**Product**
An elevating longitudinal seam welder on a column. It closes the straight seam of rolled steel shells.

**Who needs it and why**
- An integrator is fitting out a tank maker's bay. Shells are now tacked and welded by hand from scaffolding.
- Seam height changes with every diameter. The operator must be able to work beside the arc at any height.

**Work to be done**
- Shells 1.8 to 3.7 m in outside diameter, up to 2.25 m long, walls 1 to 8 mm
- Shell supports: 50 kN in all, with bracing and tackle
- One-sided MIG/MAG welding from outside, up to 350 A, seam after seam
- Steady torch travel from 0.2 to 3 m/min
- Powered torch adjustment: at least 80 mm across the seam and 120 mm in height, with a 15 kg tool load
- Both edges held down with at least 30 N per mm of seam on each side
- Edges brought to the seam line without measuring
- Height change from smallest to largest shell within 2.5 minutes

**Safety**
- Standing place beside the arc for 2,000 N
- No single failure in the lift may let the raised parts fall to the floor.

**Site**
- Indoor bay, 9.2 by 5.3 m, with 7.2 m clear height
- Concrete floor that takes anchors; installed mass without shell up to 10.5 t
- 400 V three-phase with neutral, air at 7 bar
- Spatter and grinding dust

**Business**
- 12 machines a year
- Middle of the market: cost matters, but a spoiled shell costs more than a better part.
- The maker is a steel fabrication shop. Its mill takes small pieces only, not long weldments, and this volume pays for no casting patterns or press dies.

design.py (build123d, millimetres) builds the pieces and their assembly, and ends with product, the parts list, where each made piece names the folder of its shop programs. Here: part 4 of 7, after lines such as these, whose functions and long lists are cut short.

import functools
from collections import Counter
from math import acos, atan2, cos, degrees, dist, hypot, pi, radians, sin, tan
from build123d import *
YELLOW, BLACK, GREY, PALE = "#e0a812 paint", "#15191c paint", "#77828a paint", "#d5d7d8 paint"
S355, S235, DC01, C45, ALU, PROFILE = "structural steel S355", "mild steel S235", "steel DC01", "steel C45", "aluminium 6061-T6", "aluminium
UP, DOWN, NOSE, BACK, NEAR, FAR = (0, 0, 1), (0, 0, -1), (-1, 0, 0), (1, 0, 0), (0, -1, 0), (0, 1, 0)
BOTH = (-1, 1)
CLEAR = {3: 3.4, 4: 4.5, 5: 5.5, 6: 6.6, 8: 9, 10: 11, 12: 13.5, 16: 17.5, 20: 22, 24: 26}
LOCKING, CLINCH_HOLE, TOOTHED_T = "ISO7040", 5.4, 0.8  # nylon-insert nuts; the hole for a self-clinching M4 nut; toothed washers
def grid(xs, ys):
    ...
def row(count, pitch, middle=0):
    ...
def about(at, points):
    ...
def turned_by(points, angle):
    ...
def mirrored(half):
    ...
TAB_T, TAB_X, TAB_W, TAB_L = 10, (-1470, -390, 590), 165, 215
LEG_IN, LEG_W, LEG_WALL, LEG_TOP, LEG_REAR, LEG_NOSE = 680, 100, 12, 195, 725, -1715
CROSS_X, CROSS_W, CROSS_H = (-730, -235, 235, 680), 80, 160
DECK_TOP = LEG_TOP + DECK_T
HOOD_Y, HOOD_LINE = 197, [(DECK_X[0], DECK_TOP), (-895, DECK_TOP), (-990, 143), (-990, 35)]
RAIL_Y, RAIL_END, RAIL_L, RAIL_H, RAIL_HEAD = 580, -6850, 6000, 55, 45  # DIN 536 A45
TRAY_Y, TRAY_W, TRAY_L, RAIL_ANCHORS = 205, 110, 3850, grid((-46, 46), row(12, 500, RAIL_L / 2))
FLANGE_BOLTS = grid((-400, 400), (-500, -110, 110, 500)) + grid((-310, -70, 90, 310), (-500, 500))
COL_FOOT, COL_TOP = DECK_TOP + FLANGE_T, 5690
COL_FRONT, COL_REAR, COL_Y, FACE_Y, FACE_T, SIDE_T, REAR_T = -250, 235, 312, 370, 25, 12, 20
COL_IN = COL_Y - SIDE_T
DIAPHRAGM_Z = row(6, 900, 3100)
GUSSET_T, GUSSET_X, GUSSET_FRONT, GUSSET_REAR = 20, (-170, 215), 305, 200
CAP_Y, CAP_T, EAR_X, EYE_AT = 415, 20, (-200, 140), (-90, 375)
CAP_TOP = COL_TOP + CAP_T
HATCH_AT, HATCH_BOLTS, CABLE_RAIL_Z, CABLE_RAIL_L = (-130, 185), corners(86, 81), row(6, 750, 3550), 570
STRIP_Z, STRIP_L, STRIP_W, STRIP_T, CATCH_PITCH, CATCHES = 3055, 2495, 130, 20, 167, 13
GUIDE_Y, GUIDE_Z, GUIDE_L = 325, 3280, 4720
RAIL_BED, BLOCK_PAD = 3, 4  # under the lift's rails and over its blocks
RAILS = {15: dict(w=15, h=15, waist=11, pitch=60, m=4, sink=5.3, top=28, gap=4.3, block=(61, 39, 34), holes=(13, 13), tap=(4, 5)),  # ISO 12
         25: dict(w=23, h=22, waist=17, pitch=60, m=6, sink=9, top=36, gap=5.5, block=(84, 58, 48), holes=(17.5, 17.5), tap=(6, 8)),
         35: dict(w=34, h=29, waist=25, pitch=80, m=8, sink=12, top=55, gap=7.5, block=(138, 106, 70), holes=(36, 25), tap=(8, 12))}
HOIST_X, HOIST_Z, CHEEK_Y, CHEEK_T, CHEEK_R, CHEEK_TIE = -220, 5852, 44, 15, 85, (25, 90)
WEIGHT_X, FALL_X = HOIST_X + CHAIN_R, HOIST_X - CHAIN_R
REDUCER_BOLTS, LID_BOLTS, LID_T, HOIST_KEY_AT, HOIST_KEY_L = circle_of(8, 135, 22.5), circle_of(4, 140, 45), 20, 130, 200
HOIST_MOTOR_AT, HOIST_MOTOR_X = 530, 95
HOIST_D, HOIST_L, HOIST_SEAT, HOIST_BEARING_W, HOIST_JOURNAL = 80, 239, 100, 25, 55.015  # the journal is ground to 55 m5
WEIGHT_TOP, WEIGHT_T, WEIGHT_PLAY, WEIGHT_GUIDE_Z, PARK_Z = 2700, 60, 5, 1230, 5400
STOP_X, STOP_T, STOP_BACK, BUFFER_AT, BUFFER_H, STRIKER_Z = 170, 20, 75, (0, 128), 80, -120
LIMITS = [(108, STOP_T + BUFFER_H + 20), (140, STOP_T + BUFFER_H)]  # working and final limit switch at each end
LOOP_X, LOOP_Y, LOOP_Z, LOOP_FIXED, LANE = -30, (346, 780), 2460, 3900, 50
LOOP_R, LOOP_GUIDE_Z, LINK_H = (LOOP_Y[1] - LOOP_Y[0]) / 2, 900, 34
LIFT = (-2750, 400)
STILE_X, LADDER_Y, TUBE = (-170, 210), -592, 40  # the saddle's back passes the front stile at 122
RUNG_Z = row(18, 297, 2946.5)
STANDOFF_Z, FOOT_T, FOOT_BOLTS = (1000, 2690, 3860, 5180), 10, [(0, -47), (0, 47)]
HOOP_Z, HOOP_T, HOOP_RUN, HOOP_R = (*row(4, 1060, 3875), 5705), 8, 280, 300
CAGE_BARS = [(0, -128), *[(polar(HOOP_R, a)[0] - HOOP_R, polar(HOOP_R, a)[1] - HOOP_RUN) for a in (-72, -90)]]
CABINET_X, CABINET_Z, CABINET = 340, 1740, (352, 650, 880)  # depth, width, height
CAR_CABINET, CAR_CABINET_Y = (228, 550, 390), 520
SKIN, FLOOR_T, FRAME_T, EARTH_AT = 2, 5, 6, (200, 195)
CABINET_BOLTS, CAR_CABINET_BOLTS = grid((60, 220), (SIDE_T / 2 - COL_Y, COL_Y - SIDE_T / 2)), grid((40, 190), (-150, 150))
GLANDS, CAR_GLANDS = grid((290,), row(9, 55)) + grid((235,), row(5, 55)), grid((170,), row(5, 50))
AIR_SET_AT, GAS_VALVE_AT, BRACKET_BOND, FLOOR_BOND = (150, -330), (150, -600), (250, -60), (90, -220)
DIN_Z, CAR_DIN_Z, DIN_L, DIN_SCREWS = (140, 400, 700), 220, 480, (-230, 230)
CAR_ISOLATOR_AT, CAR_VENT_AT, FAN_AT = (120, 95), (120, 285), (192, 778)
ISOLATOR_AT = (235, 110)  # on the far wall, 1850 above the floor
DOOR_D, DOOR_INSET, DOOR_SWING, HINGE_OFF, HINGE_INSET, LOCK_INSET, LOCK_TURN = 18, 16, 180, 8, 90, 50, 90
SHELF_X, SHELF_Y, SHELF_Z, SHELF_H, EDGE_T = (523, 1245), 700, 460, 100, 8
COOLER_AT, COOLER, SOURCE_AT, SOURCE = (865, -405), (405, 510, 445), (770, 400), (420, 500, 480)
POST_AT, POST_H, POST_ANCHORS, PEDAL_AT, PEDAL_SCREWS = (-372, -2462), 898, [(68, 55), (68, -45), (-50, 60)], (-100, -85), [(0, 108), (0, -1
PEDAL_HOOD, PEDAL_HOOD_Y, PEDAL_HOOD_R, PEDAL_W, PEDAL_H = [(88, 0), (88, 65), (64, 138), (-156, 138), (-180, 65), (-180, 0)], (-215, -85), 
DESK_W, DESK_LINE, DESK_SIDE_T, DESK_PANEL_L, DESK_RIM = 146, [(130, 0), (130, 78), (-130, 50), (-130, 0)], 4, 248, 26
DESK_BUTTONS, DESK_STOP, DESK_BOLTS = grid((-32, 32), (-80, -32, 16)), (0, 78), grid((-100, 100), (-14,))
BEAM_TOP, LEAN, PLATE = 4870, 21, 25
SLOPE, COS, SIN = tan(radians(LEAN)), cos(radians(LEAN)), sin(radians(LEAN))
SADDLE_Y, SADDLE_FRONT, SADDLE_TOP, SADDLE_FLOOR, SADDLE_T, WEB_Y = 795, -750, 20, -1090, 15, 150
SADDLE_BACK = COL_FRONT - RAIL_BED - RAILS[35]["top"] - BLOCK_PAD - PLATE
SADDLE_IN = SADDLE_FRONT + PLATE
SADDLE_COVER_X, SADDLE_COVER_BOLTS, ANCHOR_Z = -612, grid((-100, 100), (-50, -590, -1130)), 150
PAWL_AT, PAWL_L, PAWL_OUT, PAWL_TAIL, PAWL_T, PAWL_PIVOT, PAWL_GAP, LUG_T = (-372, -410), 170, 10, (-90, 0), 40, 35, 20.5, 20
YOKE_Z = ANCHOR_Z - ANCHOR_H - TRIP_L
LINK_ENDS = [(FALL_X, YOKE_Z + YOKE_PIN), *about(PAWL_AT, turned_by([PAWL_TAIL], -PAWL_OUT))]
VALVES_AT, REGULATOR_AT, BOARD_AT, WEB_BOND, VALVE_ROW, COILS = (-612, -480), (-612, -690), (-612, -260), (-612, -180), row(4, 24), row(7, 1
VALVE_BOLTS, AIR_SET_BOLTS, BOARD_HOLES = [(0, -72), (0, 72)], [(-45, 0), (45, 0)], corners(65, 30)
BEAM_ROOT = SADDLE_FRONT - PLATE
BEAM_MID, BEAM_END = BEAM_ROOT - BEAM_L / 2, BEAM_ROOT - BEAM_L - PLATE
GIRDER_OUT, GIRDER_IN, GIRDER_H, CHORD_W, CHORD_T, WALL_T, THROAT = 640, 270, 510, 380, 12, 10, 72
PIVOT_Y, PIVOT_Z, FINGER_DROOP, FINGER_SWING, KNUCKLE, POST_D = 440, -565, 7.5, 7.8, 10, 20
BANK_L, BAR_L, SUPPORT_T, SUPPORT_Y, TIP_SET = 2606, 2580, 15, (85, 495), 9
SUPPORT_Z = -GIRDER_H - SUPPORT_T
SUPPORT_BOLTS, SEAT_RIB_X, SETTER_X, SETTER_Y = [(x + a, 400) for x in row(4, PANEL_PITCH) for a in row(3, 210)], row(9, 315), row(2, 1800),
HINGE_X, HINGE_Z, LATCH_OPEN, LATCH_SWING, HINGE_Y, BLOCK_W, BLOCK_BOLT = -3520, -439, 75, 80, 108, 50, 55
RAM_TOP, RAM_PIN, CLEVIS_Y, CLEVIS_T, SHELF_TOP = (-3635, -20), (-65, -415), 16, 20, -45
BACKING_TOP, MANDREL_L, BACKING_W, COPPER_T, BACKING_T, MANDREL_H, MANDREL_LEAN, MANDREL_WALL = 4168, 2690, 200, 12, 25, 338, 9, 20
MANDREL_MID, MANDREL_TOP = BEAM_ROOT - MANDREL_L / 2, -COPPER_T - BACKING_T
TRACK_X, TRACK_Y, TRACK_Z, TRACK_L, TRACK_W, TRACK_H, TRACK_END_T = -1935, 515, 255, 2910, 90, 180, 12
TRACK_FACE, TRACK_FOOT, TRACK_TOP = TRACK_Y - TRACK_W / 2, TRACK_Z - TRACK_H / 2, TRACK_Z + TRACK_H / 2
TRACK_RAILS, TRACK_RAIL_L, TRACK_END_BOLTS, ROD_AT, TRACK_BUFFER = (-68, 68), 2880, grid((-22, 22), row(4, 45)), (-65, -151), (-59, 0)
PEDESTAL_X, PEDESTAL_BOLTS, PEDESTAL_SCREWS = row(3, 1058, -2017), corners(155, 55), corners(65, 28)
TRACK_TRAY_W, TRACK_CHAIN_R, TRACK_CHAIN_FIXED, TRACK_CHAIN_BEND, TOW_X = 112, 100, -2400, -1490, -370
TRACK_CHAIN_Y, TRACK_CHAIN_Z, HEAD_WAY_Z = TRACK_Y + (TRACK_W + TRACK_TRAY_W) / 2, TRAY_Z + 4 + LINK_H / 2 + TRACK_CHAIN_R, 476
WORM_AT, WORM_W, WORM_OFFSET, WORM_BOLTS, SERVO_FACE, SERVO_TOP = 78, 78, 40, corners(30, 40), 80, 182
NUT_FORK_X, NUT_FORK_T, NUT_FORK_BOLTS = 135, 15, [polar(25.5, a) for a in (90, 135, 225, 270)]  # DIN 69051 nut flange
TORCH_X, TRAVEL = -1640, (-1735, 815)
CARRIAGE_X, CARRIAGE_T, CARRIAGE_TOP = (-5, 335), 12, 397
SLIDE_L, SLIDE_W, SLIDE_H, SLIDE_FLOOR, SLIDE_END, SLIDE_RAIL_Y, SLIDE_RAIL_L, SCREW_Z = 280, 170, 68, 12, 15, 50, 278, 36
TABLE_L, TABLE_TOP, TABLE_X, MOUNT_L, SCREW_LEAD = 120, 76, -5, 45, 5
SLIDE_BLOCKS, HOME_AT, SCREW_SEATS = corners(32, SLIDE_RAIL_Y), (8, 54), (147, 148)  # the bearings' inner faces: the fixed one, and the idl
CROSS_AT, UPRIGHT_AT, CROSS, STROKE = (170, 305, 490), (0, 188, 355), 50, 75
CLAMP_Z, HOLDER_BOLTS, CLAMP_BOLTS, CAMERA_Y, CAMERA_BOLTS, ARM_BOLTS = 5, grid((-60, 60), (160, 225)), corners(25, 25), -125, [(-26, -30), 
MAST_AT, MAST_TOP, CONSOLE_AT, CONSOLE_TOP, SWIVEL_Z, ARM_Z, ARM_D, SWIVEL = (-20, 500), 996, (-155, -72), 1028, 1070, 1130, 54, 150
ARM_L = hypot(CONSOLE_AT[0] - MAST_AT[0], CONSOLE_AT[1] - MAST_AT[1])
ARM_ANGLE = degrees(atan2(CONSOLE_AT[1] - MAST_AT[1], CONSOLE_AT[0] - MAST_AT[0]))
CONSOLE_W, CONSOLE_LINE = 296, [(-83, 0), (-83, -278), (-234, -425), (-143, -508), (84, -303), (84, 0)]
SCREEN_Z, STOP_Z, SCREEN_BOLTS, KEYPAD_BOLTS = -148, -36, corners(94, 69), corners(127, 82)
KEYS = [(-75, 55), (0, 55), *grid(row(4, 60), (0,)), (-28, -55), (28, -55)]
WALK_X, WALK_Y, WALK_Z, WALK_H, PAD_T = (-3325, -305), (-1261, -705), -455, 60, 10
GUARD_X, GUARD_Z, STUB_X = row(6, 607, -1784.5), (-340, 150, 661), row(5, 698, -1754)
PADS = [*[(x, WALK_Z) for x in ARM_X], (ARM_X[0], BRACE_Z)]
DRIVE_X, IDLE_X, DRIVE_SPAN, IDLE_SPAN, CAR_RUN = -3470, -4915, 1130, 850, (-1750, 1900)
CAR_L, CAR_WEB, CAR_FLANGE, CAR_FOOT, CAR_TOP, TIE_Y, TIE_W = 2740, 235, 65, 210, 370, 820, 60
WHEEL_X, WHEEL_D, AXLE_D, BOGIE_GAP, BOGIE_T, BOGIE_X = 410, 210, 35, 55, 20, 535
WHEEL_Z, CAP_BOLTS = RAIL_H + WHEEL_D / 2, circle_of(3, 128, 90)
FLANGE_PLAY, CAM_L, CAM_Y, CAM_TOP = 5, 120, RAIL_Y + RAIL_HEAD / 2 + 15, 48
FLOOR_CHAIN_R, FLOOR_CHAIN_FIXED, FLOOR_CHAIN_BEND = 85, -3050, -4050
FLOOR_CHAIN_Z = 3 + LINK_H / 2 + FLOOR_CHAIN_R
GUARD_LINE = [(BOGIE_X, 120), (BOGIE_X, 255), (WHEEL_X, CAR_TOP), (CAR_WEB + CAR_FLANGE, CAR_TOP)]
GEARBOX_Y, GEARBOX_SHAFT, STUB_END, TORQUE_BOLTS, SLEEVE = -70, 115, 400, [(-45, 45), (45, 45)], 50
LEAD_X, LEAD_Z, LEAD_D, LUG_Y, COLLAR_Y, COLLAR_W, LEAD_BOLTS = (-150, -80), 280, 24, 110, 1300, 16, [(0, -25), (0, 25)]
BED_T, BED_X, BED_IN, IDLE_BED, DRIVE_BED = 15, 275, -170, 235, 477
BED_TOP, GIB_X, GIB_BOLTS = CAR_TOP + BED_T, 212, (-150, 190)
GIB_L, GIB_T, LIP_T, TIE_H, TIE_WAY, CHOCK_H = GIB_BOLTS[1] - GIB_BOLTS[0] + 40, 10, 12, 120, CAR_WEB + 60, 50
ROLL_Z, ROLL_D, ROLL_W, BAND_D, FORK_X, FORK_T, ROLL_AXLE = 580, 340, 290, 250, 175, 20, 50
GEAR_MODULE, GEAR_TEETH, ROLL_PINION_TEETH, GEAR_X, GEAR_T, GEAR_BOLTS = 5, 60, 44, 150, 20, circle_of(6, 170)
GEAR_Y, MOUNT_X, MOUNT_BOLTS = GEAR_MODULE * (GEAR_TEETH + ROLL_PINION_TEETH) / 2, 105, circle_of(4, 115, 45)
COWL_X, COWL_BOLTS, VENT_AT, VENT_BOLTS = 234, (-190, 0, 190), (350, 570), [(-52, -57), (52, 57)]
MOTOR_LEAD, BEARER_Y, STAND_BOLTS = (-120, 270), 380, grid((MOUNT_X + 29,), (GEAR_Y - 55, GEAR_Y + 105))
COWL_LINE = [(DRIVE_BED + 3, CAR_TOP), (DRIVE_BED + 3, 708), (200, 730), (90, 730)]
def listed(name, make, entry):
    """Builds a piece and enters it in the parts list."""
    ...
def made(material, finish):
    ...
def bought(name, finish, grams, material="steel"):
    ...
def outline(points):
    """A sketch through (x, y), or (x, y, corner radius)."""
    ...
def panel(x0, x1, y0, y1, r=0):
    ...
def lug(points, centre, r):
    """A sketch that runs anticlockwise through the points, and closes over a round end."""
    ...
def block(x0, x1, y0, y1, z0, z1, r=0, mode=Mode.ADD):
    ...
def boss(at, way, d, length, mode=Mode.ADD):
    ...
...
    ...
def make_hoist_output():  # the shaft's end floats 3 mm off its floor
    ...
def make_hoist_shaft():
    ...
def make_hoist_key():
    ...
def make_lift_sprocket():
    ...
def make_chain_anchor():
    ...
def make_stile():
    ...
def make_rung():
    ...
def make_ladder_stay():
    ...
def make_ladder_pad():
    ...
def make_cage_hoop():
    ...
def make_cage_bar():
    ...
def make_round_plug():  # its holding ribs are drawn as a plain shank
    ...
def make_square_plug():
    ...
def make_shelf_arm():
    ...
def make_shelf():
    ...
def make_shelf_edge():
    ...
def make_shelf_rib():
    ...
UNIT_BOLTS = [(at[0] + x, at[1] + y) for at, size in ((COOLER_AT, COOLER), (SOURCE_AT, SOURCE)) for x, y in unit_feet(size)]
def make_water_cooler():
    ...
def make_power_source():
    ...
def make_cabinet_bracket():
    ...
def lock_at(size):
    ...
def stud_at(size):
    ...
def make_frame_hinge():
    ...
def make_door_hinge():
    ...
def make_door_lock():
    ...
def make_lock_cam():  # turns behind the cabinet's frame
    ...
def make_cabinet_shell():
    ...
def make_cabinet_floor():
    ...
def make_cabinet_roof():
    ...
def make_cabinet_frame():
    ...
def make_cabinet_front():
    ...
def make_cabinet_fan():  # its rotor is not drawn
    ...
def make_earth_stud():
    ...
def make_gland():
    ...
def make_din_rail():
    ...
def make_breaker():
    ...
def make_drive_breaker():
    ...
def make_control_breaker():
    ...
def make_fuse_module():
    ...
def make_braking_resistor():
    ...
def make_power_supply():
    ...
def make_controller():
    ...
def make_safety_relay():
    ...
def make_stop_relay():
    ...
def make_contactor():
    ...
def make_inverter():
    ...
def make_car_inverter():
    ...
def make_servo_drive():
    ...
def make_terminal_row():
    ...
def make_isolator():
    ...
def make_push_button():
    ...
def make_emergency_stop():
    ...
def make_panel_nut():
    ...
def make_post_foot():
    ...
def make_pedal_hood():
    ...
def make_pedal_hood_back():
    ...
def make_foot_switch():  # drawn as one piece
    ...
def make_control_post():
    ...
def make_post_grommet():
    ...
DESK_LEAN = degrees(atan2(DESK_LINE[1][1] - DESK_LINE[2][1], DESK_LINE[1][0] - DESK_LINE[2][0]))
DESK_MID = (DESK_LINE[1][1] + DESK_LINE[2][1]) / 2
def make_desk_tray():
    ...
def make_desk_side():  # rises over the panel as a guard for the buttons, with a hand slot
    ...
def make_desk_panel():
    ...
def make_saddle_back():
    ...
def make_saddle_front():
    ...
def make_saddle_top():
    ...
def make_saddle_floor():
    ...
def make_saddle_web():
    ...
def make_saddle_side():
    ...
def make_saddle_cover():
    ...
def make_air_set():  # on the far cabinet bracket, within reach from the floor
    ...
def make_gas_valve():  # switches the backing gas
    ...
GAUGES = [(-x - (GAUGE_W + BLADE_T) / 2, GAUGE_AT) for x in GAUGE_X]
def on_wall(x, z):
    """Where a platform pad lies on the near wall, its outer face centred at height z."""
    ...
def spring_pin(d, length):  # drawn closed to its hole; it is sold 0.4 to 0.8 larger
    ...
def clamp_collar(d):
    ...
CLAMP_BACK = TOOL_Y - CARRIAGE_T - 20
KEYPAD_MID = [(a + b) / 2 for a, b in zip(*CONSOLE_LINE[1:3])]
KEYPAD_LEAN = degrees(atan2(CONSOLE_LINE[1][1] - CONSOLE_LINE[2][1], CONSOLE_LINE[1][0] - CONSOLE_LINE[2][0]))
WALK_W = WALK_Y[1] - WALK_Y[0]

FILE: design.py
@made(S235, BLACK)
def make_car_tie():
    with BuildPart() as p:
        bar(channel(TIE_H, TIE_W, 8), 2 * CAR_WEB)
        holes([(0, 0, CAR_WEB + x) for x in LEAD_X], LEAD_D + 0.5, 8, FAR)
        holes([(0, 0, TIE_WAY)], 45, 8, FAR, flat=True)  # cables
    return p.part

@made(S355, BLACK)
def make_bogie_plate():
    with BuildPart() as p:
        extrude(outline(mirrored([(BOGIE_X - 45, 70), GUARD_LINE[0], *[(*q, 10) for q in GUARD_LINE[1:3]], GUARD_LINE[3], (GUARD_LINE[3][0], CAR_FOOT)])), BOGIE_T)
        holes(grid((-WHEEL_X, WHEEL_X), (WHEEL_Z,)), 90.3, BOGIE_T)
        tapped([b for s in BOTH for b in about((s * WHEEL_X, WHEEL_Z), CAP_BOLTS)], 10, BOGIE_T)
    return p.part


@made(S235, BLACK)
def make_wheel_guard():
    return sheet_of(GUARD_LINE, 4, 2 * BOGIE_GAP)


@made(C45, "blackened steel")
def make_rail_wheel():
    face, end = -RAIL_HEAD / 2 - FLANGE_PLAY, BOGIE_GAP
    with BuildPart() as p:
        turned([(46, -end), (46, 3 - end), (70, 3 - end), (70, face - 17), (232, face - 17), (236, face - 15), (236, face - 5), (232, face - 3), (WHEEL_D + 3, face - 1), (WHEEL_D, face),
                (WHEEL_D, 38), (WHEEL_D - 4, 40), (70, 40), (70, end - 3), (46, end - 3), (46, end)], [(AXLE_D + 1, -end), (AXLE_D + 0.06, 0.5 - end), (AXLE_D + 0.06, end - 0.5), (AXLE_D + 1, end)])
        keyway(AXLE_D, -end, end)
    return p.part


CAP_H = BOGIE_T + 15


@made(S355, YELLOW)
def make_bearing_cap():
    with BuildPart() as p:
        turned([(88, 0), (90, 1), (90, BOGIE_T), (160, BOGIE_T), (160, CAP_H - 2), (156, CAP_H)],
               [(73, 0), (72, 0.5), (72, 24), (52, 24), (52, CAP_H - 1), (54, CAP_H)])  # H7: the self-aligning 2207 floats 1 mm off the floor, for the welded bogie's errors
        countersunk([(x, y, CAP_H) for x, y in CAP_BOLTS], 10, CAP_H - BOGIE_T)
    return p.part


def axle(inner):
    end = BOGIE_GAP + CAP_H - 2
    turned([(AXLE_D - 2, -inner), (AXLE_D + 0.01, 1 - inner), (AXLE_D + 0.01, end - 1), (AXLE_D - 2, end)])  # k5
    key_seat(AXLE_D, 0, 50)


@made(C45, "yellow zinc steel")
def make_wheel_axle():
    with BuildPart() as p:
        axle(BOGIE_GAP + CAP_H - 2)
    return p.part


@made(C45, "yellow zinc steel")
def make_driven_axle():
    with BuildPart() as p:
        axle(RAIL_Y - STUB_END)
        holes([(0, AXLE_D / 2, STUB_END - RAIL_Y + SLEEVE / 2)], 10, AXLE_D, NEAR)
    return p.part


@bought("round-ended feather key 10 x 8 x 50", "steel", 30)
def make_wheel_key():
    return parallel_key(AXLE_D, 50)


def torque_tube(s):
    length = STUB_END - s * GEARBOX_Y - GEARBOX_SHAFT + 2 * SLEEVE
    with BuildPart() as p:
        bar(pipe(48.3, 6.5), length)
        holes([(0, 24.15, z) for z in (SLEEVE / 2, length - SLEEVE / 2)], 10, 48.3, NEAR)
    return p.part


@made(S355, BLACK)
def make_short_torque_tube():
    return torque_tube(-1)


@made(S355, BLACK)
def make_long_torque_tube():
    return torque_tube(1)


@bought("spring pin ISO8752 10 x 50", "blackened steel", 20, "spring steel")
def make_torque_pin():
    return spring_pin(10, 50)


@made(S235, BLACK)
def make_torque_plate():
    web, tip, foot = CAR_WEB + 8 - WHEEL_X, CAR_WEB + CAR_FLANGE - WHEEL_X, CAR_FOOT + 16 - WHEEL_Z
    with BuildPart() as p:
        extrude(outline([(web, foot), (tip + 15, foot), (-70, 26), (65, 26, 8), (65, 70, 8), (web, foot + 110)]), 10)
        holes(TORQUE_BOLTS, CLEAR[10], 10)
    return p.part


@made(S235, BLACK)
def make_sensor_bridge():  # between the far bogie's plates
    with BuildPart() as p:
        bar(flat(40, 10), 2 * BOGIE_GAP)
        tapped([(0, 5, RAIL_Y + BOGIE_GAP - CAM_Y)], 12, 10, NEAR, pitch=1)
    return p.part


TRAVEL_DRIVE, ROLL_DRIVE = "double worm gear motor 400 V 0.18 kW, 225:1, 130 N m, double shaft 35", "double worm gear motor 400 V 0.18 kW, 750:1, 350 N m, shaft 35"


def small_motor():
    """A frame 63 motor on the first worm stage, along z."""
    with BuildPart() as p:
        block(-40, 40, -55, 35, -40, 45, 10)
        turned([(60, -50), (60, 45), (100, 60), (118, 62), (118, 72), (102, 74), (102, 200), (120, 200), (120, 262), (104, 275)])
        with Locations((0, 0, 138)):
            with PolarLocations(54, 18):
                Box(10, 3, 120)
    return p.part


@bought(TRAVEL_DRIVE, BLACK, 8000, "aluminium")
def make_travel_gearbox():
    with BuildPart() as p:
        turned([(150, -55), (170, -45), (170, 45), (150, 55)])
        boss((75, -75, 0), FAR, 80, 190)
        Hole(22.55)
        tapped([(x, y, 55) for x, y in TORQUE_BOLTS], 10, 18)
    return p.part


@bought(TRAVEL_DRIVE, GREY, 5600, "aluminium")
def make_travel_motor():
    return small_motor()


@bought(TRAVEL_DRIVE, "steel", 2200)
def make_travel_shaft():
    with BuildPart() as p:
        turned([(AXLE_D, -GEARBOX_SHAFT), (AXLE_D, -56), (45, -56), (45, 56), (AXLE_D, 56), (AXLE_D, GEARBOX_SHAFT)])
        holes([(0, AXLE_D / 2, s * (GEARBOX_SHAFT - SLEEVE / 2)) for s in BOTH], 10, AXLE_D, NEAR)
    return p.part


LEAD = "trapezoidal lead screw Tr24 x 5, 2700 long, square end, with bronze flange nut"


@bought(LEAD, "blackened steel", 7900)
def make_lead_screw():
    with BuildPart() as p:
        boss((0, 0, -COLLAR_Y - 30), UP, LEAD_D, 2 * COLLAR_Y + 70)
        block(-8.5, 8.5, -8.5, 8.5, COLLAR_Y + 40, CAR_L / 2, 1)
    return p.part


NUT_IN, NUT_OUT = LUG_Y - 15, LUG_Y + 32


@bought(LEAD, "bronze", 420, "bronze")
def make_lead_nut():
    with BuildPart() as p:
        turned([(36, -35), (36, 0), (64, 0), (64, 12)], [(LEAD_D + 0.1, -35), (LEAD_D + 0.1, 12)])
        counterbored(LEAD_BOLTS, 6, 12, deep=7)
    return p.part


@bought("threaded slit clamp collar Tr24 x 5 with screw", "brass", 145, "bronze")
def make_lead_collar():  # its thread carries the roll's side thrust, 22 kN at most; drawn with a plain bore
    return clamp_collar(LEAD_D)


@made(S355, YELLOW)
def make_nut_lug():
    with BuildPart() as p:
        extrude(outline(mirrored([(38, -42, 15), (38, CAR_TOP - LEAD_Z)])), 20)
        holes([(0, 0)], 36.4, 20)
        tapped(LEAD_BOLTS, 6, 20)
    return p.part


@made(S355, YELLOW)
def make_lug_gusset():  # one each side of the nut
    top = CAR_TOP - LEAD_Z
    return plate_of(outline([(0, 22), (12, 22), (90, top - 10), (90, top), (0, top)]), 12)


def roll_bed(end):
    extrude(panel(-BED_X, BED_X, BED_IN, end, 8), BED_T)
    holes(grid((-GIB_X, GIB_X), GIB_BOLTS), CLEAR[12], BED_T)


@made(S355, YELLOW)
def make_idler_bed():
    with BuildPart() as p:
        roll_bed(IDLE_BED)
    return p.part


@made(S355, YELLOW)
def make_drive_bed():
    with BuildPart() as p:
        roll_bed(DRIVE_BED)
        holes([MOTOR_LEAD], 45, BED_T)
        tapped(STAND_BOLTS, 10, BED_T)
        tapped([(x, DRIVE_BED, BED_T / 2) for x in COWL_BOLTS], 6, 12, NEAR, blind=True)
    return p.part


@made(S235, BLACK)
def make_screw_cover():  # keeps spatter off the lead screws' square ends
    return plate_of(panel(-BED_X, BED_X, IDLE_BED, CAR_L / 2 - IDLE_SPAN, 5), 3)


@made(S235, "oiled steel")
def make_gib():
    with BuildPart() as p:
        bar(flat(25, GIB_T), GIB_L)
        holes([(0, GIB_T / 2, z) for z in (20, GIB_L - 20)], CLEAR[12], GIB_T, NEAR)
    return p.part


@made(S235, "oiled steel")
def make_gib_lip():  # hooks under the keeper strip, so that the shell cannot tip the bracket outward
    with BuildPart() as p:
        bar(flat(45, LIP_T), GIB_L)
        tapped([(0, LIP_T / 2, z) for z in (20, GIB_L - 20)], 12, LIP_T, NEAR)
    return p.part


@made(S235, BLACK)
def make_keeper_strip():
    return length_of(flat(10, 8), CAR_L)


@functools.cache
def make_tie_grommet(name="Tie grommet"):
    return listed(name, lambda: cable_bush(45, 39), {"bought": "rubber cable grommet 45", "finish": "black rubber", "grams": 8, "material": "rubber"})


APRON_LINE = [(220, BED_TOP - ROLL_Z), (220, -90), (184, -5)]


@made(S355, YELLOW)
def make_roll_cheek():
    with BuildPart() as p:
        extrude(lug([(-150, BED_TOP - ROLL_Z), *APRON_LINE], (0, 0), 150), FORK_T, dir=UP)
        holes([(0, 0)], ROLL_AXLE + 0.3, FORK_T)
    return p.part


@made(S235, YELLOW)
def make_roll_apron():
    return sheet_of(APRON_LINE, 6, 2 * FORK_X)


@made(S235, YELLOW)
def make_roll_sill():
    return length_of(flat(6, 80), 2 * FORK_X)


@made(S355, YELLOW)
def make_cheek_rib():
    return plate_of(outline([(0, 0), (70, 0), (70, 10), (10, 140), (0, 140)]), 12)


@made(S355, YELLOW)
def make_lifting_hook():
    with BuildPart() as p:
        extrude(outline([(0, -25), (12, -25), (12, 22, 15), (48, 22, 15), (48, -8), (62, -8), (62, 38, 28), (0, 38, 10)]), 12)
    return p.part


@made("hardened shaft steel", "bright steel")
def make_roll_axle():
    length = 2 * (FORK_X + FORK_T)
    with BuildPart() as p:
        bar(dict(type="round", d=ROLL_AXLE), length)
        tapped([(0, 0, 0)], 12, 22, UP, blind=True)
        tapped([(0, 0, length)], 12, 22, blind=True)
    return p.part


@made(S235, YELLOW)
def make_axle_keeper():
    with BuildPart() as p:
        boss((0, 0, 0), UP, 80, 8)
        holes([(0, 0)], CLEAR[12], 8)
    return p.part


HUB_X = GEAR_X + 8


@made(S235, "oiled steel")
def make_roll_spacer():
    return length_of(pipe(60.3, 5), FORK_X - HUB_X)


@made(S235, "oiled steel")
def make_roll_sleeve():  # between the inner rings
    return length_of(pipe(60.3, 5), 2 * (HUB_X - 20))


@made(S355, BLACK)
def make_roll_hub():
    with BuildPart() as p:
        turned([(BAND_D - 3, -53), (BAND_D + 0.24, -50), (BAND_D + 0.24, -13), (BAND_D + 10, -13), (BAND_D + 10, -8), (109.9, -8), (109.9, -1), (108, 0)],
               [(76, -53), (76, -20), (89.98, -20), (89.98, -0.5), (91, 0)])  # M7 seat of a 6210
        tapped([(x, y, -8) for x, y in GEAR_BOLTS], 10, 20, blind=True)
    return p.part


TYRE = "polyurethane press-on tyre 340 x 290 on a steel band, bore 250"


@bought(TYRE, BLACK, 14800)
def make_tyre_band():
    with BuildPart() as p:
        Cylinder(BAND_D / 2 + 8, ROLL_W)
        Hole(BAND_D / 2)
    return p.part


@bought(TYRE, "#0b0b0c rubber", 12200, "polyurethane")
def make_tyre():
    with BuildPart() as p:
        Cylinder(ROLL_D / 2, ROLL_W)
        chamfer(p.edges().filter_by(GeomType.CIRCLE), 4)
        Hole(BAND_D / 2 + 8)
    return p.part


@made(C45, "blackened steel")
def make_roll_gear():
    with BuildPart() as p:
        boss((0, 0, 0), UP, GEAR_MODULE * (GEAR_TEETH + 2), GEAR_T)
        holes([(0, 0)], 110.2, GEAR_T)
        countersunk(GEAR_BOLTS, 10, GEAR_T)
        tooth_gaps(GEAR_MODULE, GEAR_TEETH, 0, GEAR_T)
    return p.part


@made(C45, "blackened steel")
def make_roll_pinion():
    tip = GEAR_MODULE * (ROLL_PINION_TEETH + 2)
    with BuildPart() as p:
        turned([(68, -30), (70, -29), (70, 0), (tip, 0), (tip, GEAR_T)], [(36, -30), (35, -29.5), (35, GEAR_T - 0.5), (36, GEAR_T)])
        tooth_gaps(GEAR_MODULE, ROLL_PINION_TEETH, 0, GEAR_T)
        keyway(35, -30, GEAR_T)
        tapped([(0, 35, -15)], 8, 19, NEAR)
    return p.part


@made(S235, YELLOW)
def make_gearbox_stand():
    with BuildPart() as p:
        extrude(lug([(-80, BED_TOP - ROLL_Z), (130, BED_TOP - ROLL_Z)], (0, 0), 80), 12, dir=UP)
        holes([(0, 0)], 80.3, 12)
        countersunk(MOUNT_BOLTS, 10, 12)
    return p.part


@made(S235, YELLOW)
def make_gearbox_foot():
    with BuildPart() as p:
        bar(flat(30, 12), 210)
        holes([(x - MOUNT_X - 27, 6, GEAR_Y + 130 - y) for x, y in STAND_BOLTS], CLEAR[10], 12, NEAR)
    return p.part


@bought(ROLL_DRIVE, GREY, 9000, "aluminium")
def make_roll_gearbox():
    with BuildPart() as p:
        turned([(140, -120), (164, -108), (164, -12), (140, 0), (80, 0), (80, 5)], [(0, -120), (0, -100), (45.1, -100), (45.1, 5)])
        boss((-70, -75, -60), BACK, 80, 160)
        tapped([(x, y, 0) for x, y in MOUNT_BOLTS], 10, 20)
    return p.part


@bought(ROLL_DRIVE, GREY, 5600, "aluminium")
def make_roll_motor():
    return small_motor()


@bought(ROLL_DRIVE, "steel", 1800)
def make_roll_drive_shaft():
    with BuildPart() as p:
        turned([(45, -100), (45, 15), (35, 15), (35, 64), (33, 65)])
        key_seat(35, 40, 45)
    return p.part


@bought("round-ended feather key 10 x 8 x 45", "steel", 27)
def make_pinion_key():
    return parallel_key(35, 45)


@made(S235, YELLOW)
def make_drive_cowl():
    with BuildPart() as p:
        folded(COWL_LINE, 3, 2 * COWL_X)
        holes([(COWL_LINE[0][0], CAR_TOP + BED_T / 2, COWL_X + x) for x in COWL_BOLTS], CLEAR[6], 3, NOSE)
    return p.part


@made(S235, YELLOW)
def make_cowl_side():
    with BuildPart() as p:
        extrude(cheek_of([(COWL_LINE[0][0], BED_TOP), *COWL_LINE[1:]], 3, (COWL_LINE[-1][0], BED_TOP)), 3)
        windows([VENT_AT], 90, 100, 8)
        holes(about(VENT_AT, VENT_BOLTS), CLINCH_HOLE, 3)
    return p.part


@made(DC01, "#3a3420 paint")
def make_vent_grille():
    with BuildPart() as p:
        extrude(panel(-60, 60, -65, 65, 4), SKIN)
        windows(grid((0,), row(8, 12)), 84, 6, 3)
        holes(VENT_BOLTS, CLEAR[4], SKIN)
    return p.part


@made(S235, YELLOW)
def make_cabinet_bearer():
    with BuildPart() as p:
        bar(flat(50, 15), CAR_CABINET_Y + CAR_CABINET[0] - BEARER_Y)
        tapped([(0, 7.5, CAR_CABINET[0] - x) for x, y in CAR_CABINET_BOLTS if y > 0], 6, 15, NEAR)
    return p.part


# ---------------------------------------------------------------- places
TURN, HERE = Rot(0, 0, 180), Location()


def frame(at, x_dir, z_dir):
    return Location(Plane(at, x_dir=x_dir, z_dir=z_dir))


def side(x=0, y=0, z=0):
    """A sketch of x and z, its thickness toward -y."""
    return frame((x, y, z), BACK, NEAR)


def front(x=0, y=0, z=0):
    """A sketch of y and z, its thickness toward +x."""
    return frame((x, y, z), FAR, BACK)


def outward(x, y, z, s):
    return Pos(x, y, z) * (TURN if s > 0 else HERE) * side()


def rib(x, y, z, angle, t):
    return Pos(x, y, z) * Rot(0, 0, angle) * side(0, t / 2, 0)


def pair(x, y, z, t):
    """Two plates of thickness t, their inner faces at -y and +y."""
    return [side(x, -y, z), side(x, y + t, z)]


def leaning(y):
    return frame((0, y, 0), NOSE, (0, COS, -SIN))


def toward(a, b):
    """The two ends of a cylinder that works from pin a to pin b, each (x, z)."""
    way = Vector(b[0] - a[0], 0, b[1] - a[1]).normalized()
    return [frame((x, 0, z), Vector(FAR).cross(way), way) for x, z in (a, b)]


def up(points, z=0):
    return [Pos(x, y, z) for x, y in points]


def down(points, z=0):
    return [Pos(x, y, z) * Rot(0, 180, 0) for x, y in points]


def places(*levels):
    """Every combination of a place from each level."""
    found = [HERE]
    for level in levels:
        found = [a * b for a in found for b in (level if isinstance(level, list) else [level])]
    return found


def at(part, *levels):
    return [place * part for place in places(*levels)]


MIDDLE, ENDS = [(0, 0)], [HERE, TURN]
TABS = [Pos(x, 0, 0) * end * Pos(0, LEG_IN - 10, 0) for x in TAB_X for end in ENDS]
LIFT_RAILS = [frame((COL_FRONT - RAIL_BED, s * GUIDE_Y, GUIDE_Z), UP, NOSE) for s in BOTH]
LIFT_STOPS = [Pos(STOP_X, COL_Y, BEAM_TOP + LIFT[0] + STRIKER_Z - BUFFER_H - STOP_T), Pos(STOP_X, COL_Y, BEAM_TOP + LIFT[1] + SADDLE_TOP + BUFFER_H)]
LIMIT_SEATS = [LIFT_STOPS[0] * front(STOP_BACK, y, z) for y, z in LIMITS] + [LIFT_STOPS[1] * front(STOP_BACK, y, STOP_T - z) for y, z in LIMITS]
WINCH, CHEEK_OUT = side(HOIST_X, 0, HOIST_Z), CHEEK_Y + CHEEK_T
SHAFT_END = WINCH * Pos(0, 0, -CHEEK_Y - HOIST_BEARING_W)
LADDER_PADS = [side(x, -COL_Y, z) for x, z in LADDER_FEET]
MAIN_CABINET = Pos(CABINET_X, 0, CABINET_Z)
MAIN_ISOLATOR = MAIN_CABINET * outward(ISOLATOR_AT[0], CABINET[1] / 2, ISOLATOR_AT[1], 1)
FAN_SEAT = MAIN_CABINET * side(FAN_AT[0], -CABINET[1] / 2, FAN_AT[1])
AIR_SEAT, GAS_SEAT, BOND_SEAT = (outward(COL_REAR + x, COL_Y, CABINET_Z + z, 1) for x, z in (AIR_SET_AT, GAS_VALVE_AT, BRACKET_BOND))
POST = Pos(*POST_AT, 0)
DESK = POST * Pos(0, 0, POST_H)
DESK_TOP = DESK * Pos(0, 0, DESK_MID) * Rot(DESK_LEAN, 0, 0)
DESK_SEATS = places(DESK_TOP, ENDS, front(DESK_W / 2), up(DESK_BOLTS))
BOOM = Pos(0, 0, BEAM_TOP)
SADDLE_SIDES = places(BOOM * Pos(SADDLE_COVER_X, 0, 0), ENDS, leaning(SADDLE_Y))
WEB_FACE, PAWL = BOOM * side(0, -WEB_Y - WALL_T, 0), BOOM * side(PAWL_AT[0], 0, PAWL_AT[1])
YOKE, LINK_PINS = BOOM * Pos(FALL_X, 0, YOKE_Z), places(BOOM, toward(*LINK_ENDS))
GIRDERS = places(BOOM * Pos(BEAM_MID, 0, 0), ENDS)  # far, near
WALLS = places(GIRDERS, leaning(GIRDER_OUT))
BANKS = places(GIRDERS, Pos(0, PIVOT_Y, PIVOT_Z) * Rot(FINGER_DROOP, 0, 0))
SETTERS = places(GIRDERS, [outward(x, 0, SUPPORT_Z + SUPPORT_T / 2, 1) for x in SETTER_X])
ROOT_FACE, END_FACE = (BOOM * Pos(x + PLATE, 0, 0) * TURN * front() for x in (BEAM_ROOT, BEAM_END))
HINGE = BOOM * Pos(HINGE_X, 0, HINGE_Z)
LATCH = HINGE * Rot(0, LATCH_OPEN, 0)
RAM_ENDS = places(BOOM, toward(RAM_TOP, about((HINGE_X, HINGE_Z), turned_by([RAM_PIN], -LATCH_OPEN))[0]))
MANDREL = Pos(MANDREL_MID, 0, BACKING_TOP)
GAUGE_SEATS = places(GIRDERS[0], leaning(GIRDER_IN), down(GAUGES))
PEDESTALS = places(BOOM, up(grid(PEDESTAL_X, (TRACK_Y,))))
TRACK = BOOM * front(TRACK_X - TRACK_L / 2, TRACK_Y, TRACK_Z)
TRACK_SEATS = [BOOM * side(TRACK_X, TRACK_FACE, TRACK_Z + z) for z in TRACK_RAILS]
ROD = TRACK * Pos(*ROD_AT)
HOUSINGS, WORM_BOX = places(ROD, down(MIDDLE, TRACK_L) + down(MIDDLE, -TRACK_END_T)), ROD * Pos(0, 0, TRACK_L + TRACK_END_T)
HEAD = BOOM * Pos(TORCH_X, 0, 0)
HEAD_TOP = HEAD * Pos(0, 0, CARRIAGE_TOP)
SERVO_SEAT, NUT_FORK = WORM_BOX * frame((WORM_OFFSET, SERVO_FACE, WORM_AT), UP, FAR), HEAD * front(NUT_FORK_X, TRACK_Y, TRACK_Z) * Pos(*ROD_AT)
SLIDES = [HEAD * frame(CROSS_AT, FAR, NOSE), HEAD * frame(UPRIGHT_AT, UP, NEAR)]
SPINDLES, MOTOR_FACE = places(SLIDES, front(0, 0, SCREW_Z)), SLIDE_L / 2 + SLIDE_END + MOUNT_L
SLIDE_BEARINGS = places(SPINDLES, up(MIDDLE, SCREW_SEATS[0]) + down(MIDDLE, -SCREW_SEATS[1]))
HOME_SEATS = places(SLIDES, outward(HOME_AT[0], -SLIDE_W / 2, HOME_AT[1], 1))
HOLDER_SEATS = places(HEAD * side(0, CLAMP_BACK), down(about((0, CLAMP_Z), CLAMP_BOLTS), -20) + up(HOLDER_BOLTS))
ARM = HEAD * Pos(*MAST_AT, 0) * Rot(0, 0, ARM_ANGLE)
MAST = HEAD_TOP * Pos(*MAST_AT) * Rot(0, 0, -30)  # its cable entry faces the junction box
ELBOWS = [ARM * Pos(0, 0, SWIVEL_Z), ARM * Pos(ARM_L, 0, SWIVEL_Z) * TURN]
CONSOLE = HEAD * Pos(*CONSOLE_AT, CONSOLE_TOP)
CONSOLE_FACE, KEYPAD = CONSOLE * side(0, CONSOLE_LINE[0][0], 0), CONSOLE * Pos(0, *KEYPAD_MID) * Rot(KEYPAD_LEAN, 0, 0)
PLATFORM_PADS = places(WALLS[1], up([on_wall(*pad) for pad in PADS]))
END_POSTS = (WALK_Y[1], WALK_Y[1] - WALK_W / 2)
STILE_ENDS = places(up(grid(STILE_X, (LADDER_Y,))), down(MIDDLE, RUNG_Z[0] - TUBE / 2) + up(MIDDLE, RUNG_Z[-1] + TUBE / 2))
GUARD_ENDS = places([BOOM * Pos(0, 0, z) for z in GUARD_Z[::2]], [Pos(GUARD_X[0], WALK_Y[0]) * TURN, Pos(GUARD_X[-1], WALK_Y[0]), Pos(GUARD_X[0], WALK_Y[1]) * Rot(0, 0, 90)], front(TUBE / 2))
CARS = [Pos(DRIVE_X, 0, 0) * TURN, Pos(IDLE_X, 0, 0)]
WHEELS = [outward(x + a * WHEEL_X, s * RAIL_Y, WHEEL_Z, s) for x in (DRIVE_X, IDLE_X) for a in (1, -1) for s in BOTH]  # the first two are driven
CAPS = places(WHEELS, [Pos(0, 0, BOGIE_GAP), *down(MIDDLE, -BOGIE_GAP)])
TRAVEL_BOX = side(DRIVE_X + WHEEL_X, GEARBOX_Y, WHEEL_Z)
SETTINGS = [(car, x, s, span) for car, span in zip(CARS, (DRIVE_SPAN, IDLE_SPAN)) for x, s in zip(LEAD_X, BOTH)]
BRACKETS = [car * Pos(0, s * span, 0) * (TURN if s < 0 else HERE) for car, x, s, span in SETTINGS]  # far drive, near drive, near idler, far idler
GIBS = places(BRACKETS, [side(s * GIB_X, GIB_BOLTS[1] + 20, CAR_TOP) for s in BOTH])
TIES = [frame((-CAR_WEB, y, LEAD_Z), way, BACK) for y, way in ((-TIE_Y, DOWN), (TIE_Y, UP), (TIE_W / 2, UP))]
CHOCK_X = DRIVE_X + CAR_RUN[1] + WHEEL_X + (CHOCK_H * (WHEEL_D - CHOCK_H)) ** 0.5
LEADS = [car * side(x, 0, LEAD_Z) for car, x, s, span in SETTINGS]
LUGS = [car * outward(x, s * (span + LUG_Y), LEAD_Z, s) for car, x, s, span in SETTINGS]
ROLLS = places(BRACKETS, front(0, 0, ROLL_Z))
ROLL_ENDS = places(BRACKETS, ENDS, front(0, 0, ROLL_Z))
ROLL_DRIVES = places(BRACKETS[:2], front(MOUNT_X, GEAR_Y, ROLL_Z))
MESHED = Rot(0, 0, 180 / ROLL_PINION_TEETH)
SMALL_CABINET = BRACKETS[0] * Pos(0, CAR_CABINET_Y, CAR_TOP) * Rot(0, 0, 90)
SMALL_ISOLATOR = SMALL_CABINET * outward(CAR_ISOLATOR_AT[0], CAR_CABINET[1] / 2, CAR_ISOLATOR_AT[1], 1)
SMALL_VENT = SMALL_CABINET * outward(CAR_VENT_AT[0], CAR_CABINET[1] / 2, CAR_VENT_AT[1], 1)
DINS = [*[MAIN_CABINET * front(SKIN, 0, z) for z in DIN_Z], SMALL_CABINET * front(SKIN, 0, CAR_DIN_Z)]
CABINETS = [(MAIN_CABINET, CABINET), (SMALL_CABINET, CAR_CABINET)]
FRONTS = [place * front(size[0] + FRAME_T + DOOR_D - SKIN, 0, size[2] / 2) for place, size in CABINETS]
DOOR_HINGES = [place * frame((size[0] + FRAME_T + HINGE_OFF, size[1] / 2 - DOOR_INSET + HINGE_OFF, z), FAR, UP) for place, size in CABINETS for z in (HINGE_INSET, size[2] - HINGE_INSET)]
DOOR_LOCKS, DOOR_STUDS = ([door * Pos(*where(size)) for door, (_, size) in zip(FRONTS, CABINETS)] for where in (lock_at, stud_at))
COWL_VENTS = places(BRACKETS[:2], front(0, *VENT_AT))
CAR_SENSOR = down([(DRIVE_X, CAM_Y)], CAM_TOP + 2)[0]
BONDS = [MAIN_CABINET * Pos(*FLOOR_BOND, FLOOR_T), BOND_SEAT, WEB_FACE * Pos(*WEB_BOND), SMALL_CABINET * Pos(*FLOOR_BOND, FLOOR_T)]
LIFT_BEND, TRACK_BEND = frame((LOOP_X, sum(LOOP_Y) / 2, LOOP_Z), UP, BACK), BOOM * frame((TRACK_CHAIN_BEND, TRACK_CHAIN_Y, TRACK_CHAIN_Z), NOSE, NEAR)
FLOOR_BEND = frame((FLOOR_CHAIN_BEND, TRAY_Y, FLOOR_CHAIN_Z), BACK, FAR)
SWITCHES = [MAIN_ISOLATOR, SMALL_ISOLATOR, CONSOLE_FACE * Pos(0, STOP_Z), *places(DESK_TOP, up([DESK_STOP, *DESK_BUTTONS], SKIN)), *places(KEYPAD, up(KEYS, SKIN))]

if __name__ == "__main__":
    assembly = Compound(children=[
        *at(make_anchor_tab(), TABS),  # Anchor tab
        *at(make_tab_rib(), TABS, front(-TAB_T / 2, LEG_W + 10, TAB_T)),  # Tab rib
        *at(make_leg_side(), pair(0, LEG_IN, 0, LEG_WALL) + pair(0, LEG_IN + LEG_W - LEG_WALL, 0, LEG_WALL)),  # Leg side
        *at(make_leg_top(), pair(0, LEG_IN + LEG_WALL, 0, LEG_W - 2 * LEG_WALL)),  # Leg top
        *[side(x, LEG_IN, LEG_TOP - CROSS_H / 2) * make_cross_beam() for x in CROSS_X],  # Cross beam
        Pos(0, 0, LEG_TOP) * make_deck(),  # Deck-1
        side(0, HOOD_Y, 0) * make_cable_hood(),  # Cable hood-1
        *at(make_cable_hood_side(), pair(0, HOOD_Y, 0, 3)),  # Cable hood side
        *[front(RAIL_END, s * RAIL_Y, 0) * make_floor_rail() for s in BOTH],  # Floor rail
        *[outward(RAIL_END, s * RAIL_Y - 60, 0, 1) * make_rail_stop() for s in BOTH],  # Rail stop
        *[front(CHOCK_X, s * RAIL_Y, RAIL_H + CHOCK_H / 2) * make_wheel_chock() for s in BOTH],  # Wheel chock
        *[front(DRIVE_X + end + 20 * s - CAM_L / 2, CAM_Y, CAM_TOP - 5) * make_rail_cam() for end, s in zip(CAR_RUN, BOTH)],  # Rail cam
        front(RAIL_END, TRAY_Y, 0) * make_floor_tray(),  # Floor tray-1
        FLOOR_BEND * make_floor_chain(),  # Floor chain-1

        Pos(0, 0, DECK_TOP) * make_foot_flange(),  # Foot flange-1
        *at(make_screw("Foot bolt", "ISO4017 M24x50"), up(FLANGE_BOLTS, COL_FOOT)),  # Foot bolt
        Pos(COL_FRONT + FACE_T / 2, 0, COL_FOOT) * make_column_face(),  # Column face-1
        Pos(SIDE_X, COL_Y - SIDE_T / 2, COL_FOOT) * make_column_side(),  # Column side-1
        Pos(SIDE_X, SIDE_T / 2 - COL_Y, COL_FOOT) * make_column_ladder_side(),  # Column ladder side-1
        Pos(COL_REAR - REAR_T / 2, 0, COL_FOOT) * make_column_back(),  # Column back-1
        *[Pos(0, 0, z) * make_column_rib() for z in DIAPHRAGM_Z],  # Column rib
        *at(make_weight_guide(), Pos(WEIGHT_X, 0, WEIGHT_GUIDE_Z), ENDS, Pos(0, -COL_IN, 0)),  # Weight guide
        *at(make_weight_rest(), Pos(WEIGHT_X, 0, WEIGHT_GUIDE_Z - 10), ENDS, side(0, COL_IN)),  # Weight rest
        outward(WEIGHT_X, COL_IN + 67, PARK_Z, 1) * make_screw("Parking screw", "ISO4017 M16x70"),  # Parking screw-1
        outward(WEIGHT_X, COL_Y, PARK_Z, 1) * make_nut("Parking nut", 16),  # Parking nut-1
        *[rib(x, s * y, COL_FOOT, s * angle, GUSSET_T) * make_column_gusset() for x, y, angle in ((COL_FRONT, GUSSET_FRONT, 180), (COL_REAR, GUSSET_REAR, 0), *[(x, COL_Y, 90) for x in GUSSET_X]) for s in BOTH],  # Column gusset
        Pos(0, 0, COL_TOP) * make_column_cap(),  # Column cap-1
        Pos(*HATCH_AT, CAP_TOP) * make_cap_hatch(),  # Cap hatch-1
        *at(make_screw("Hatch screw", "ISO7380 M6x12"), up(about(HATCH_AT, HATCH_BOLTS), CAP_TOP + SKIN)),  # Beam cover screw
        *[frame((COL_REAR, -CABLE_RAIL_L / 2, z), UP, FAR) * make_cable_rail() for z in CABLE_RAIL_Z],  # Cable rail
        *[rib(x, s * COL_Y, COL_TOP, s * 90, 20) * make_lifting_ear() for x in EAR_X for s in BOTH],  # Lifting ear
        *at(make_cap_eye(), pair(*EYE_AT, CAP_TOP, 20)),  # Cap eye
        *at(make_catch_strip(), front(COL_FRONT - STRIP_T, 0, STRIP_Z), ENDS),  # Catch strip
        *at(make_lift_rail(), LIFT_RAILS),  # Lift rail
        *at(make_rail_bed(), LIFT_RAILS, Pos(0, 0, -RAIL_BED)),  # Rail bed
        *at(make_screw("Lift rail screw", "ISO4762 M8x35"), LIFT_RAILS, up(grid(rail_holes(35, GUIDE_L), (0,)), RAILS[35]["h"] - RAILS[35]["sink"])),  # Lift rail screw
        *at(make_lift_stop(), LIFT_STOPS),  # Lift stop
        *at(make_stop_gusset(), [LIFT_STOPS[0], LIFT_STOPS[1] * down(MIDDLE, STOP_T)[0]], [front(x - 6) for x in row(2, 104)]),  # Stop gusset
        *at(make_limit_plate(), [LIFT_STOPS[0] * front(STOP_BACK), LIFT_STOPS[1] * frame((STOP_BACK + 10, 0, STOP_T), FAR, NOSE)]),  # Limit plate
        *[stop * place * make_lift_buffer() for stop, place in zip(LIFT_STOPS, up([BUFFER_AT], STOP_T) + down([BUFFER_AT]))],  # Lift buffer
        *at(make_lift_sensor(), LIMIT_SEATS, down(MIDDLE, -6)),  # Lift sensor
        *at(make_nut("Lift sensor nut", 12, "ISO4035", "x1"), LIMIT_SEATS, Pos(0, 0, 10)),  # Track sensor nut
        Pos(LOOP_X, COL_Y, LOOP_FIXED) * make_loop_bracket(),  # Loop bracket-1
        Pos(LOOP_X, COL_Y, LOOP_GUIDE_Z) * make_loop_guide(),  # Loop guide-1
        LIFT_BEND * make_lift_energy_chain(),  # Lift energy chain-1
        WINCH * Pos(0, 0, CHEEK_Y) * make_drive_cheek(),  # Drive cheek-1
        WINCH * Pos(0, 0, -CHEEK_OUT) * make_bearing_cheek(),  # Bearing cheek-1
        side(COL_FRONT - CHEEK_TIE[0] / 2, CHEEK_Y, CAP_TOP - CHEEK_TIE[1] / 2 + 15) * make_cheek_tie(),  # Cheek tie-1
        WINCH * Pos(0, 0, -CHEEK_OUT - LID_T) * make_bearing_lid(),  # Bearing lid-1
        *at(make_screw("Lid screw", "ISO4762 M8x30"), WINCH, down(LID_BOLTS, -CHEEK_OUT - LID_T)),  # Lift block screw
        WINCH * Pos(0, 0, CHEEK_OUT) * make_hoist_gearbox(),  # Hoist gearbox-1
        WINCH * Pos(HOIST_MOTOR_X, -10, CHEEK_OUT + HOIST_MOTOR_AT) * Rot(0, 90, 0) * make_hoist_motor(),  # Hoist motor-1
        *at(make_screw("Hoist screw", "ISO10642 M12x35"), WINCH, down(REDUCER_BOLTS, CHEEK_Y)),  # Hoist screw
        SHAFT_END * make_ring("Hoist outer ring", 22211),  # Hoist outer ring-1
        SHAFT_END * make_ring("Hoist inner ring", 22211),  # Hoist inner ring-1
        WINCH * Pos(0, 0, CHEEK_OUT) * make_hoist_output(),  # Hoist output-1
        SHAFT_END * make_hoist_shaft(),  # Hoist shaft-1
        *at(make_hoist_key(), SHAFT_END * Pos(0, 0, HOIST_KEY_AT), ENDS),  # Hoist key
        WINCH * make_lift_sprocket(),  # Lift sprocket-1
        front(WEIGHT_X - WEIGHT_T / 2, 0, WEIGHT_TOP) * make_tail_weight(),  # Tail weight-1
        Pos(WEIGHT_X, 0, WEIGHT_TOP) * make_chain_anchor(),  # Chain anchor-1
        Pos(WEIGHT_X, 0, WEIGHT_TOP) * make_nut("Anchor nut", 24),  # Anchor nut-1
        *[Pos(x, LADDER_Y, RUNG_Z[0] - TUBE / 2) * make_stile() for x in STILE_X],  # Stile
        *[front(STILE_X[0] + TUBE / 2, LADDER_Y, z) * make_rung() for z in RUNG_Z],  # Rung
        *at(make_ladder_stay(), LADDER_PADS, Pos(0, 0, FOOT_T)),  # Ladder stay
        *at(make_ladder_pad(), LADDER_PADS),  # Ladder pad
        *at(make_screw("Ladder screw", "ISO4762 M10x20"), LADDER_PADS, up(FOOT_BOLTS, FOOT_T)),  # Platform screw
        *[Pos(STILE_X[1], LADDER_Y - TUBE / 2, z) * make_cage_hoop() for z in HOOP_Z],  # Cage hoop
        *at(make_cage_bar(), Pos(STILE_X[1], LADDER_Y - TUBE / 2, HOOP_Z[0]), up(CAGE_BARS)),  # Cage bar
        *at(make_round_plug(), Pos(STILE_X[1], LADDER_Y - TUBE / 2), down(CAGE_BARS, HOOP_Z[0]) + up(CAGE_BARS, HOOP_Z[-1] + HOOP_T)),  # Round plug
        *at(make_square_plug(), STILE_ENDS + GUARD_ENDS),  # Square plug
        *at(make_shelf_arm(), pair(COL_REAR, COL_Y - 15, SHELF_Z, 15)),  # Shelf arm
        front(SHELF_X[0], 0, SHELF_Z) * make_shelf(),  # Shelf-1
        *[front(x, 0, SHELF_Z) * make_shelf_edge() for x in (SHELF_X[0] - EDGE_T, SHELF_X[1])],  # Shelf edge
        *[front(SHELF_X[0], s * (COL_Y - 8), SHELF_Z - 45) * make_shelf_rib() for s in BOTH],  # Shelf rib
        Pos(*COOLER_AT, SHELF_Z) * make_water_cooler(),  # Water cooler-1
        Pos(*SOURCE_AT, SHELF_Z) * make_power_source(),  # Power source-1
        *at(make_screw("Shelf screw", "ISO7380 M8x20"), up(UNIT_BOLTS, SHELF_Z + 3)),  # Shelf screw
        *at(make_nut("Shelf nut", 8, LOCKING), down(UNIT_BOLTS, SHELF_Z - 5)),  # Shelf nut
        *at(make_cabinet_bracket(), pair(COL_REAR, COL_IN, CABINET_Z, SIDE_T)),  # Cabinet bracket
        AIR_SEAT * make_air_set(),  # Air set-1
        GAS_SEAT * make_gas_valve(),  # Gas valve-1
        *at(make_screw("Service screw", "ISO4762 M5x35"), [AIR_SEAT, GAS_SEAT], up(AIR_SET_BOLTS, 25)),  # Tip screw
        *at(make_toothed_washer("Bond washer"), BONDS),  # Earth washer
        *at(make_screw("Bond screw", "ISO4017 M8x20"), BONDS, Pos(0, 0, TOOTHED_T)),  # Earth bolt
        MAIN_CABINET * make_cabinet_floor(),  # Cabinet floor-1
        MAIN_CABINET * Pos(0, 0, FLOOR_T) * make_cabinet_shell(),  # Cabinet shell-1
        MAIN_CABINET * Pos(0, 0, CABINET[2] - SKIN) * make_cabinet_roof(),  # Cabinet roof-1
        MAIN_CABINET * front(CABINET[0]) * make_cabinet_frame(),  # Cabinet frame-1
        FRONTS[0] * make_cabinet_front(),  # Cabinet front-1
        *at(make_frame_hinge(), DOOR_HINGES),  # Frame hinge
        *at(make_door_hinge(), DOOR_HINGES),  # Door hinge
        *at(make_door_lock(), DOOR_LOCKS),  # Door lock
        *at(make_lock_cam(), DOOR_LOCKS),  # Lock cam
        *at(make_screw("Cabinet screw", "ISO4762 M6x16"), places(MAIN_CABINET, up(CABINET_BOLTS, FLOOR_T)) + places(SMALL_CABINET, up(CAR_CABINET_BOLTS, FLOOR_T))),  # Head screw
        *at(make_gland(), places(MAIN_CABINET, down(GLANDS)) + places(SMALL_CABINET, down(CAR_GLANDS))),  # Gland
        FAN_SEAT * make_cabinet_fan(),  # Cabinet fan-1
        *at(make_nut("Fan nut", 4, "CLINCH"), FAN_SEAT, down(VENT_BOLTS, -SKIN)),  # Vent nut
        *at(make_screw("Fan screw", "ISO7380 M4x8"), FAN_SEAT, up(VENT_BOLTS, 4)),  # Vent screw
        *at(make_earth_stud(), DOOR_STUDS, down(MIDDLE, SKIN)),  # Earth stud
        *at(make_nut("Earth stud nut", 6), DOOR_STUDS, down(MIDDLE)),  # Earth stud nut
        *at(make_nut("Din rail nut", 4, "CLINCH"), DINS, down(grid(DIN_SCREWS, (0,)), -SKIN)),  # Vent nut
        *at(make_din_rail(), DINS),  # Din rail
        *at(make_screw("Din rail screw", "ISO7380 M4x8"), DINS, up(grid(DIN_SCREWS, (0,)), 1)),  # Vent screw
        *[DINS[k] * Pos(x, 0) * make_terminal_row() for k, x in ((0, -100), (0, 100), (3, -125))],  # Terminal row
        DINS[2] * Pos(-190, 0) * make_breaker(),  # Breaker-1
        *[DINS[k] * Pos(x, 0) * make_drive_breaker() for k, x in ((2, 10), (3, 170))],  # Drive breaker
        DINS[2] * Pos(-140, 0) * make_control_breaker(),  # Control breaker-1
        DINS[1] * Pos(-100, 0) * make_fuse_module(),  # Fuse module-1
        DINS[1] * Pos(185, 0) * make_braking_resistor(),  # Braking resistor-1
        DINS[2] * Pos(95, 0) * make_inverter(),  # Inverter-1
        *[DINS[3] * Pos(x, 0) * make_car_inverter() for x in (15, 97)],  # Car inverter
        *[DINS[2] * Pos(x, 0) * make_contactor() for x in (-95, -45)],  # Contactor
        DINS[2] * Pos(185, 0) * make_servo_drive(),  # Servo drive-1
        DINS[1] * Pos(-178, 0) * make_power_supply(),  # Power supply-1
        DINS[1] * make_controller(),  # Controller-1
        DINS[1] * Pos(115, 0) * make_stop_relay(),  # Stop relay-1
        DINS[1] * Pos(85, 0) * make_safety_relay(),  # Safety relay-1
        *at(make_isolator(), SWITCHES[:2]),  # Isolator
        *at(make_emergency_stop(), SWITCHES[2:4]),  # Emergency stop
        *at(make_push_button(), SWITCHES[4:]),  # Push button
        *at(make_panel_nut(), places(SWITCHES, down(MIDDLE, -SKIN)) + places(DOOR_LOCKS, up(MIDDLE, SKIN))),  # Panel nut
        POST * make_post_foot(),  # Post foot-1
        POST * side(0, PEDAL_HOOD_Y[1], 10) * make_pedal_hood(),  # Pedal hood-1
        POST * side(0, PEDAL_HOOD_Y[1] + 3, 10) * make_pedal_hood_back(),  # Pedal hood back-1
        POST * Pos(*PEDAL_AT, 10) * make_foot_switch(),  # Foot switch-1
        *at(make_screw("Pedal screw", "ISO4762 M5x12"), POST * Pos(*PEDAL_AT, 14), up(PEDAL_SCREWS)),  # Ball nut screw
        POST * Pos(0, 0, 10) * make_control_post(),  # Control post-1
        DESK * front(-DESK_W / 2) * make_desk_tray(),  # Desk tray-1
        *[DESK * front(x) * make_desk_side() for x in (-DESK_W / 2 - DESK_SIDE_T, DESK_W / 2)],  # Desk side
        *at(make_post_grommet(), [POST * outward(0, 22.5, 50, 1), DESK * Pos(0, 0, SKIN)]),  # Post grommet
        DESK_TOP * side(0, DESK_PANEL_L / 2) * make_desk_panel(),  # Desk panel-1
        *at(make_nut("Desk nut", 4, "CLINCH"), DESK_SEATS, down(MIDDLE, -SKIN)),  # Vent nut
        *at(make_screw("Desk screw", "ISO7380 M4x8"), DESK_SEATS, up(MIDDLE, DESK_SIDE_T)),  # Vent screw

        BOOM * front(SADDLE_BACK) * make_saddle_back(),  # Saddle back-1
        BOOM * front(SADDLE_FRONT) * make_saddle_front(),  # Saddle front-1
        BOOM * Pos(SADDLE_IN, 0, SADDLE_TOP - SADDLE_T) * make_saddle_top(),  # Saddle top-1
        BOOM * Pos(SADDLE_IN, 0, SADDLE_FLOOR - SADDLE_T) * make_saddle_floor(),  # Saddle floor-1
        *at(make_saddle_web(), BOOM, pair(0, WEB_Y, 0, WALL_T)),  # Saddle web
        *at(make_saddle_side(), [SADDLE_SIDES[0] * Rot(0, 180, 0), SADDLE_SIDES[1] * Pos(0, 0, -WALL_T)]),  # Saddle side
        *at(make_saddle_cover(), SADDLE_SIDES),  # Saddle cover
        *at(make_screw("Saddle cover screw", "ISO7380 M6x12"), SADDLE_SIDES, up(SADDLE_COVER_BOLTS, SKIN)),  # Beam cover screw
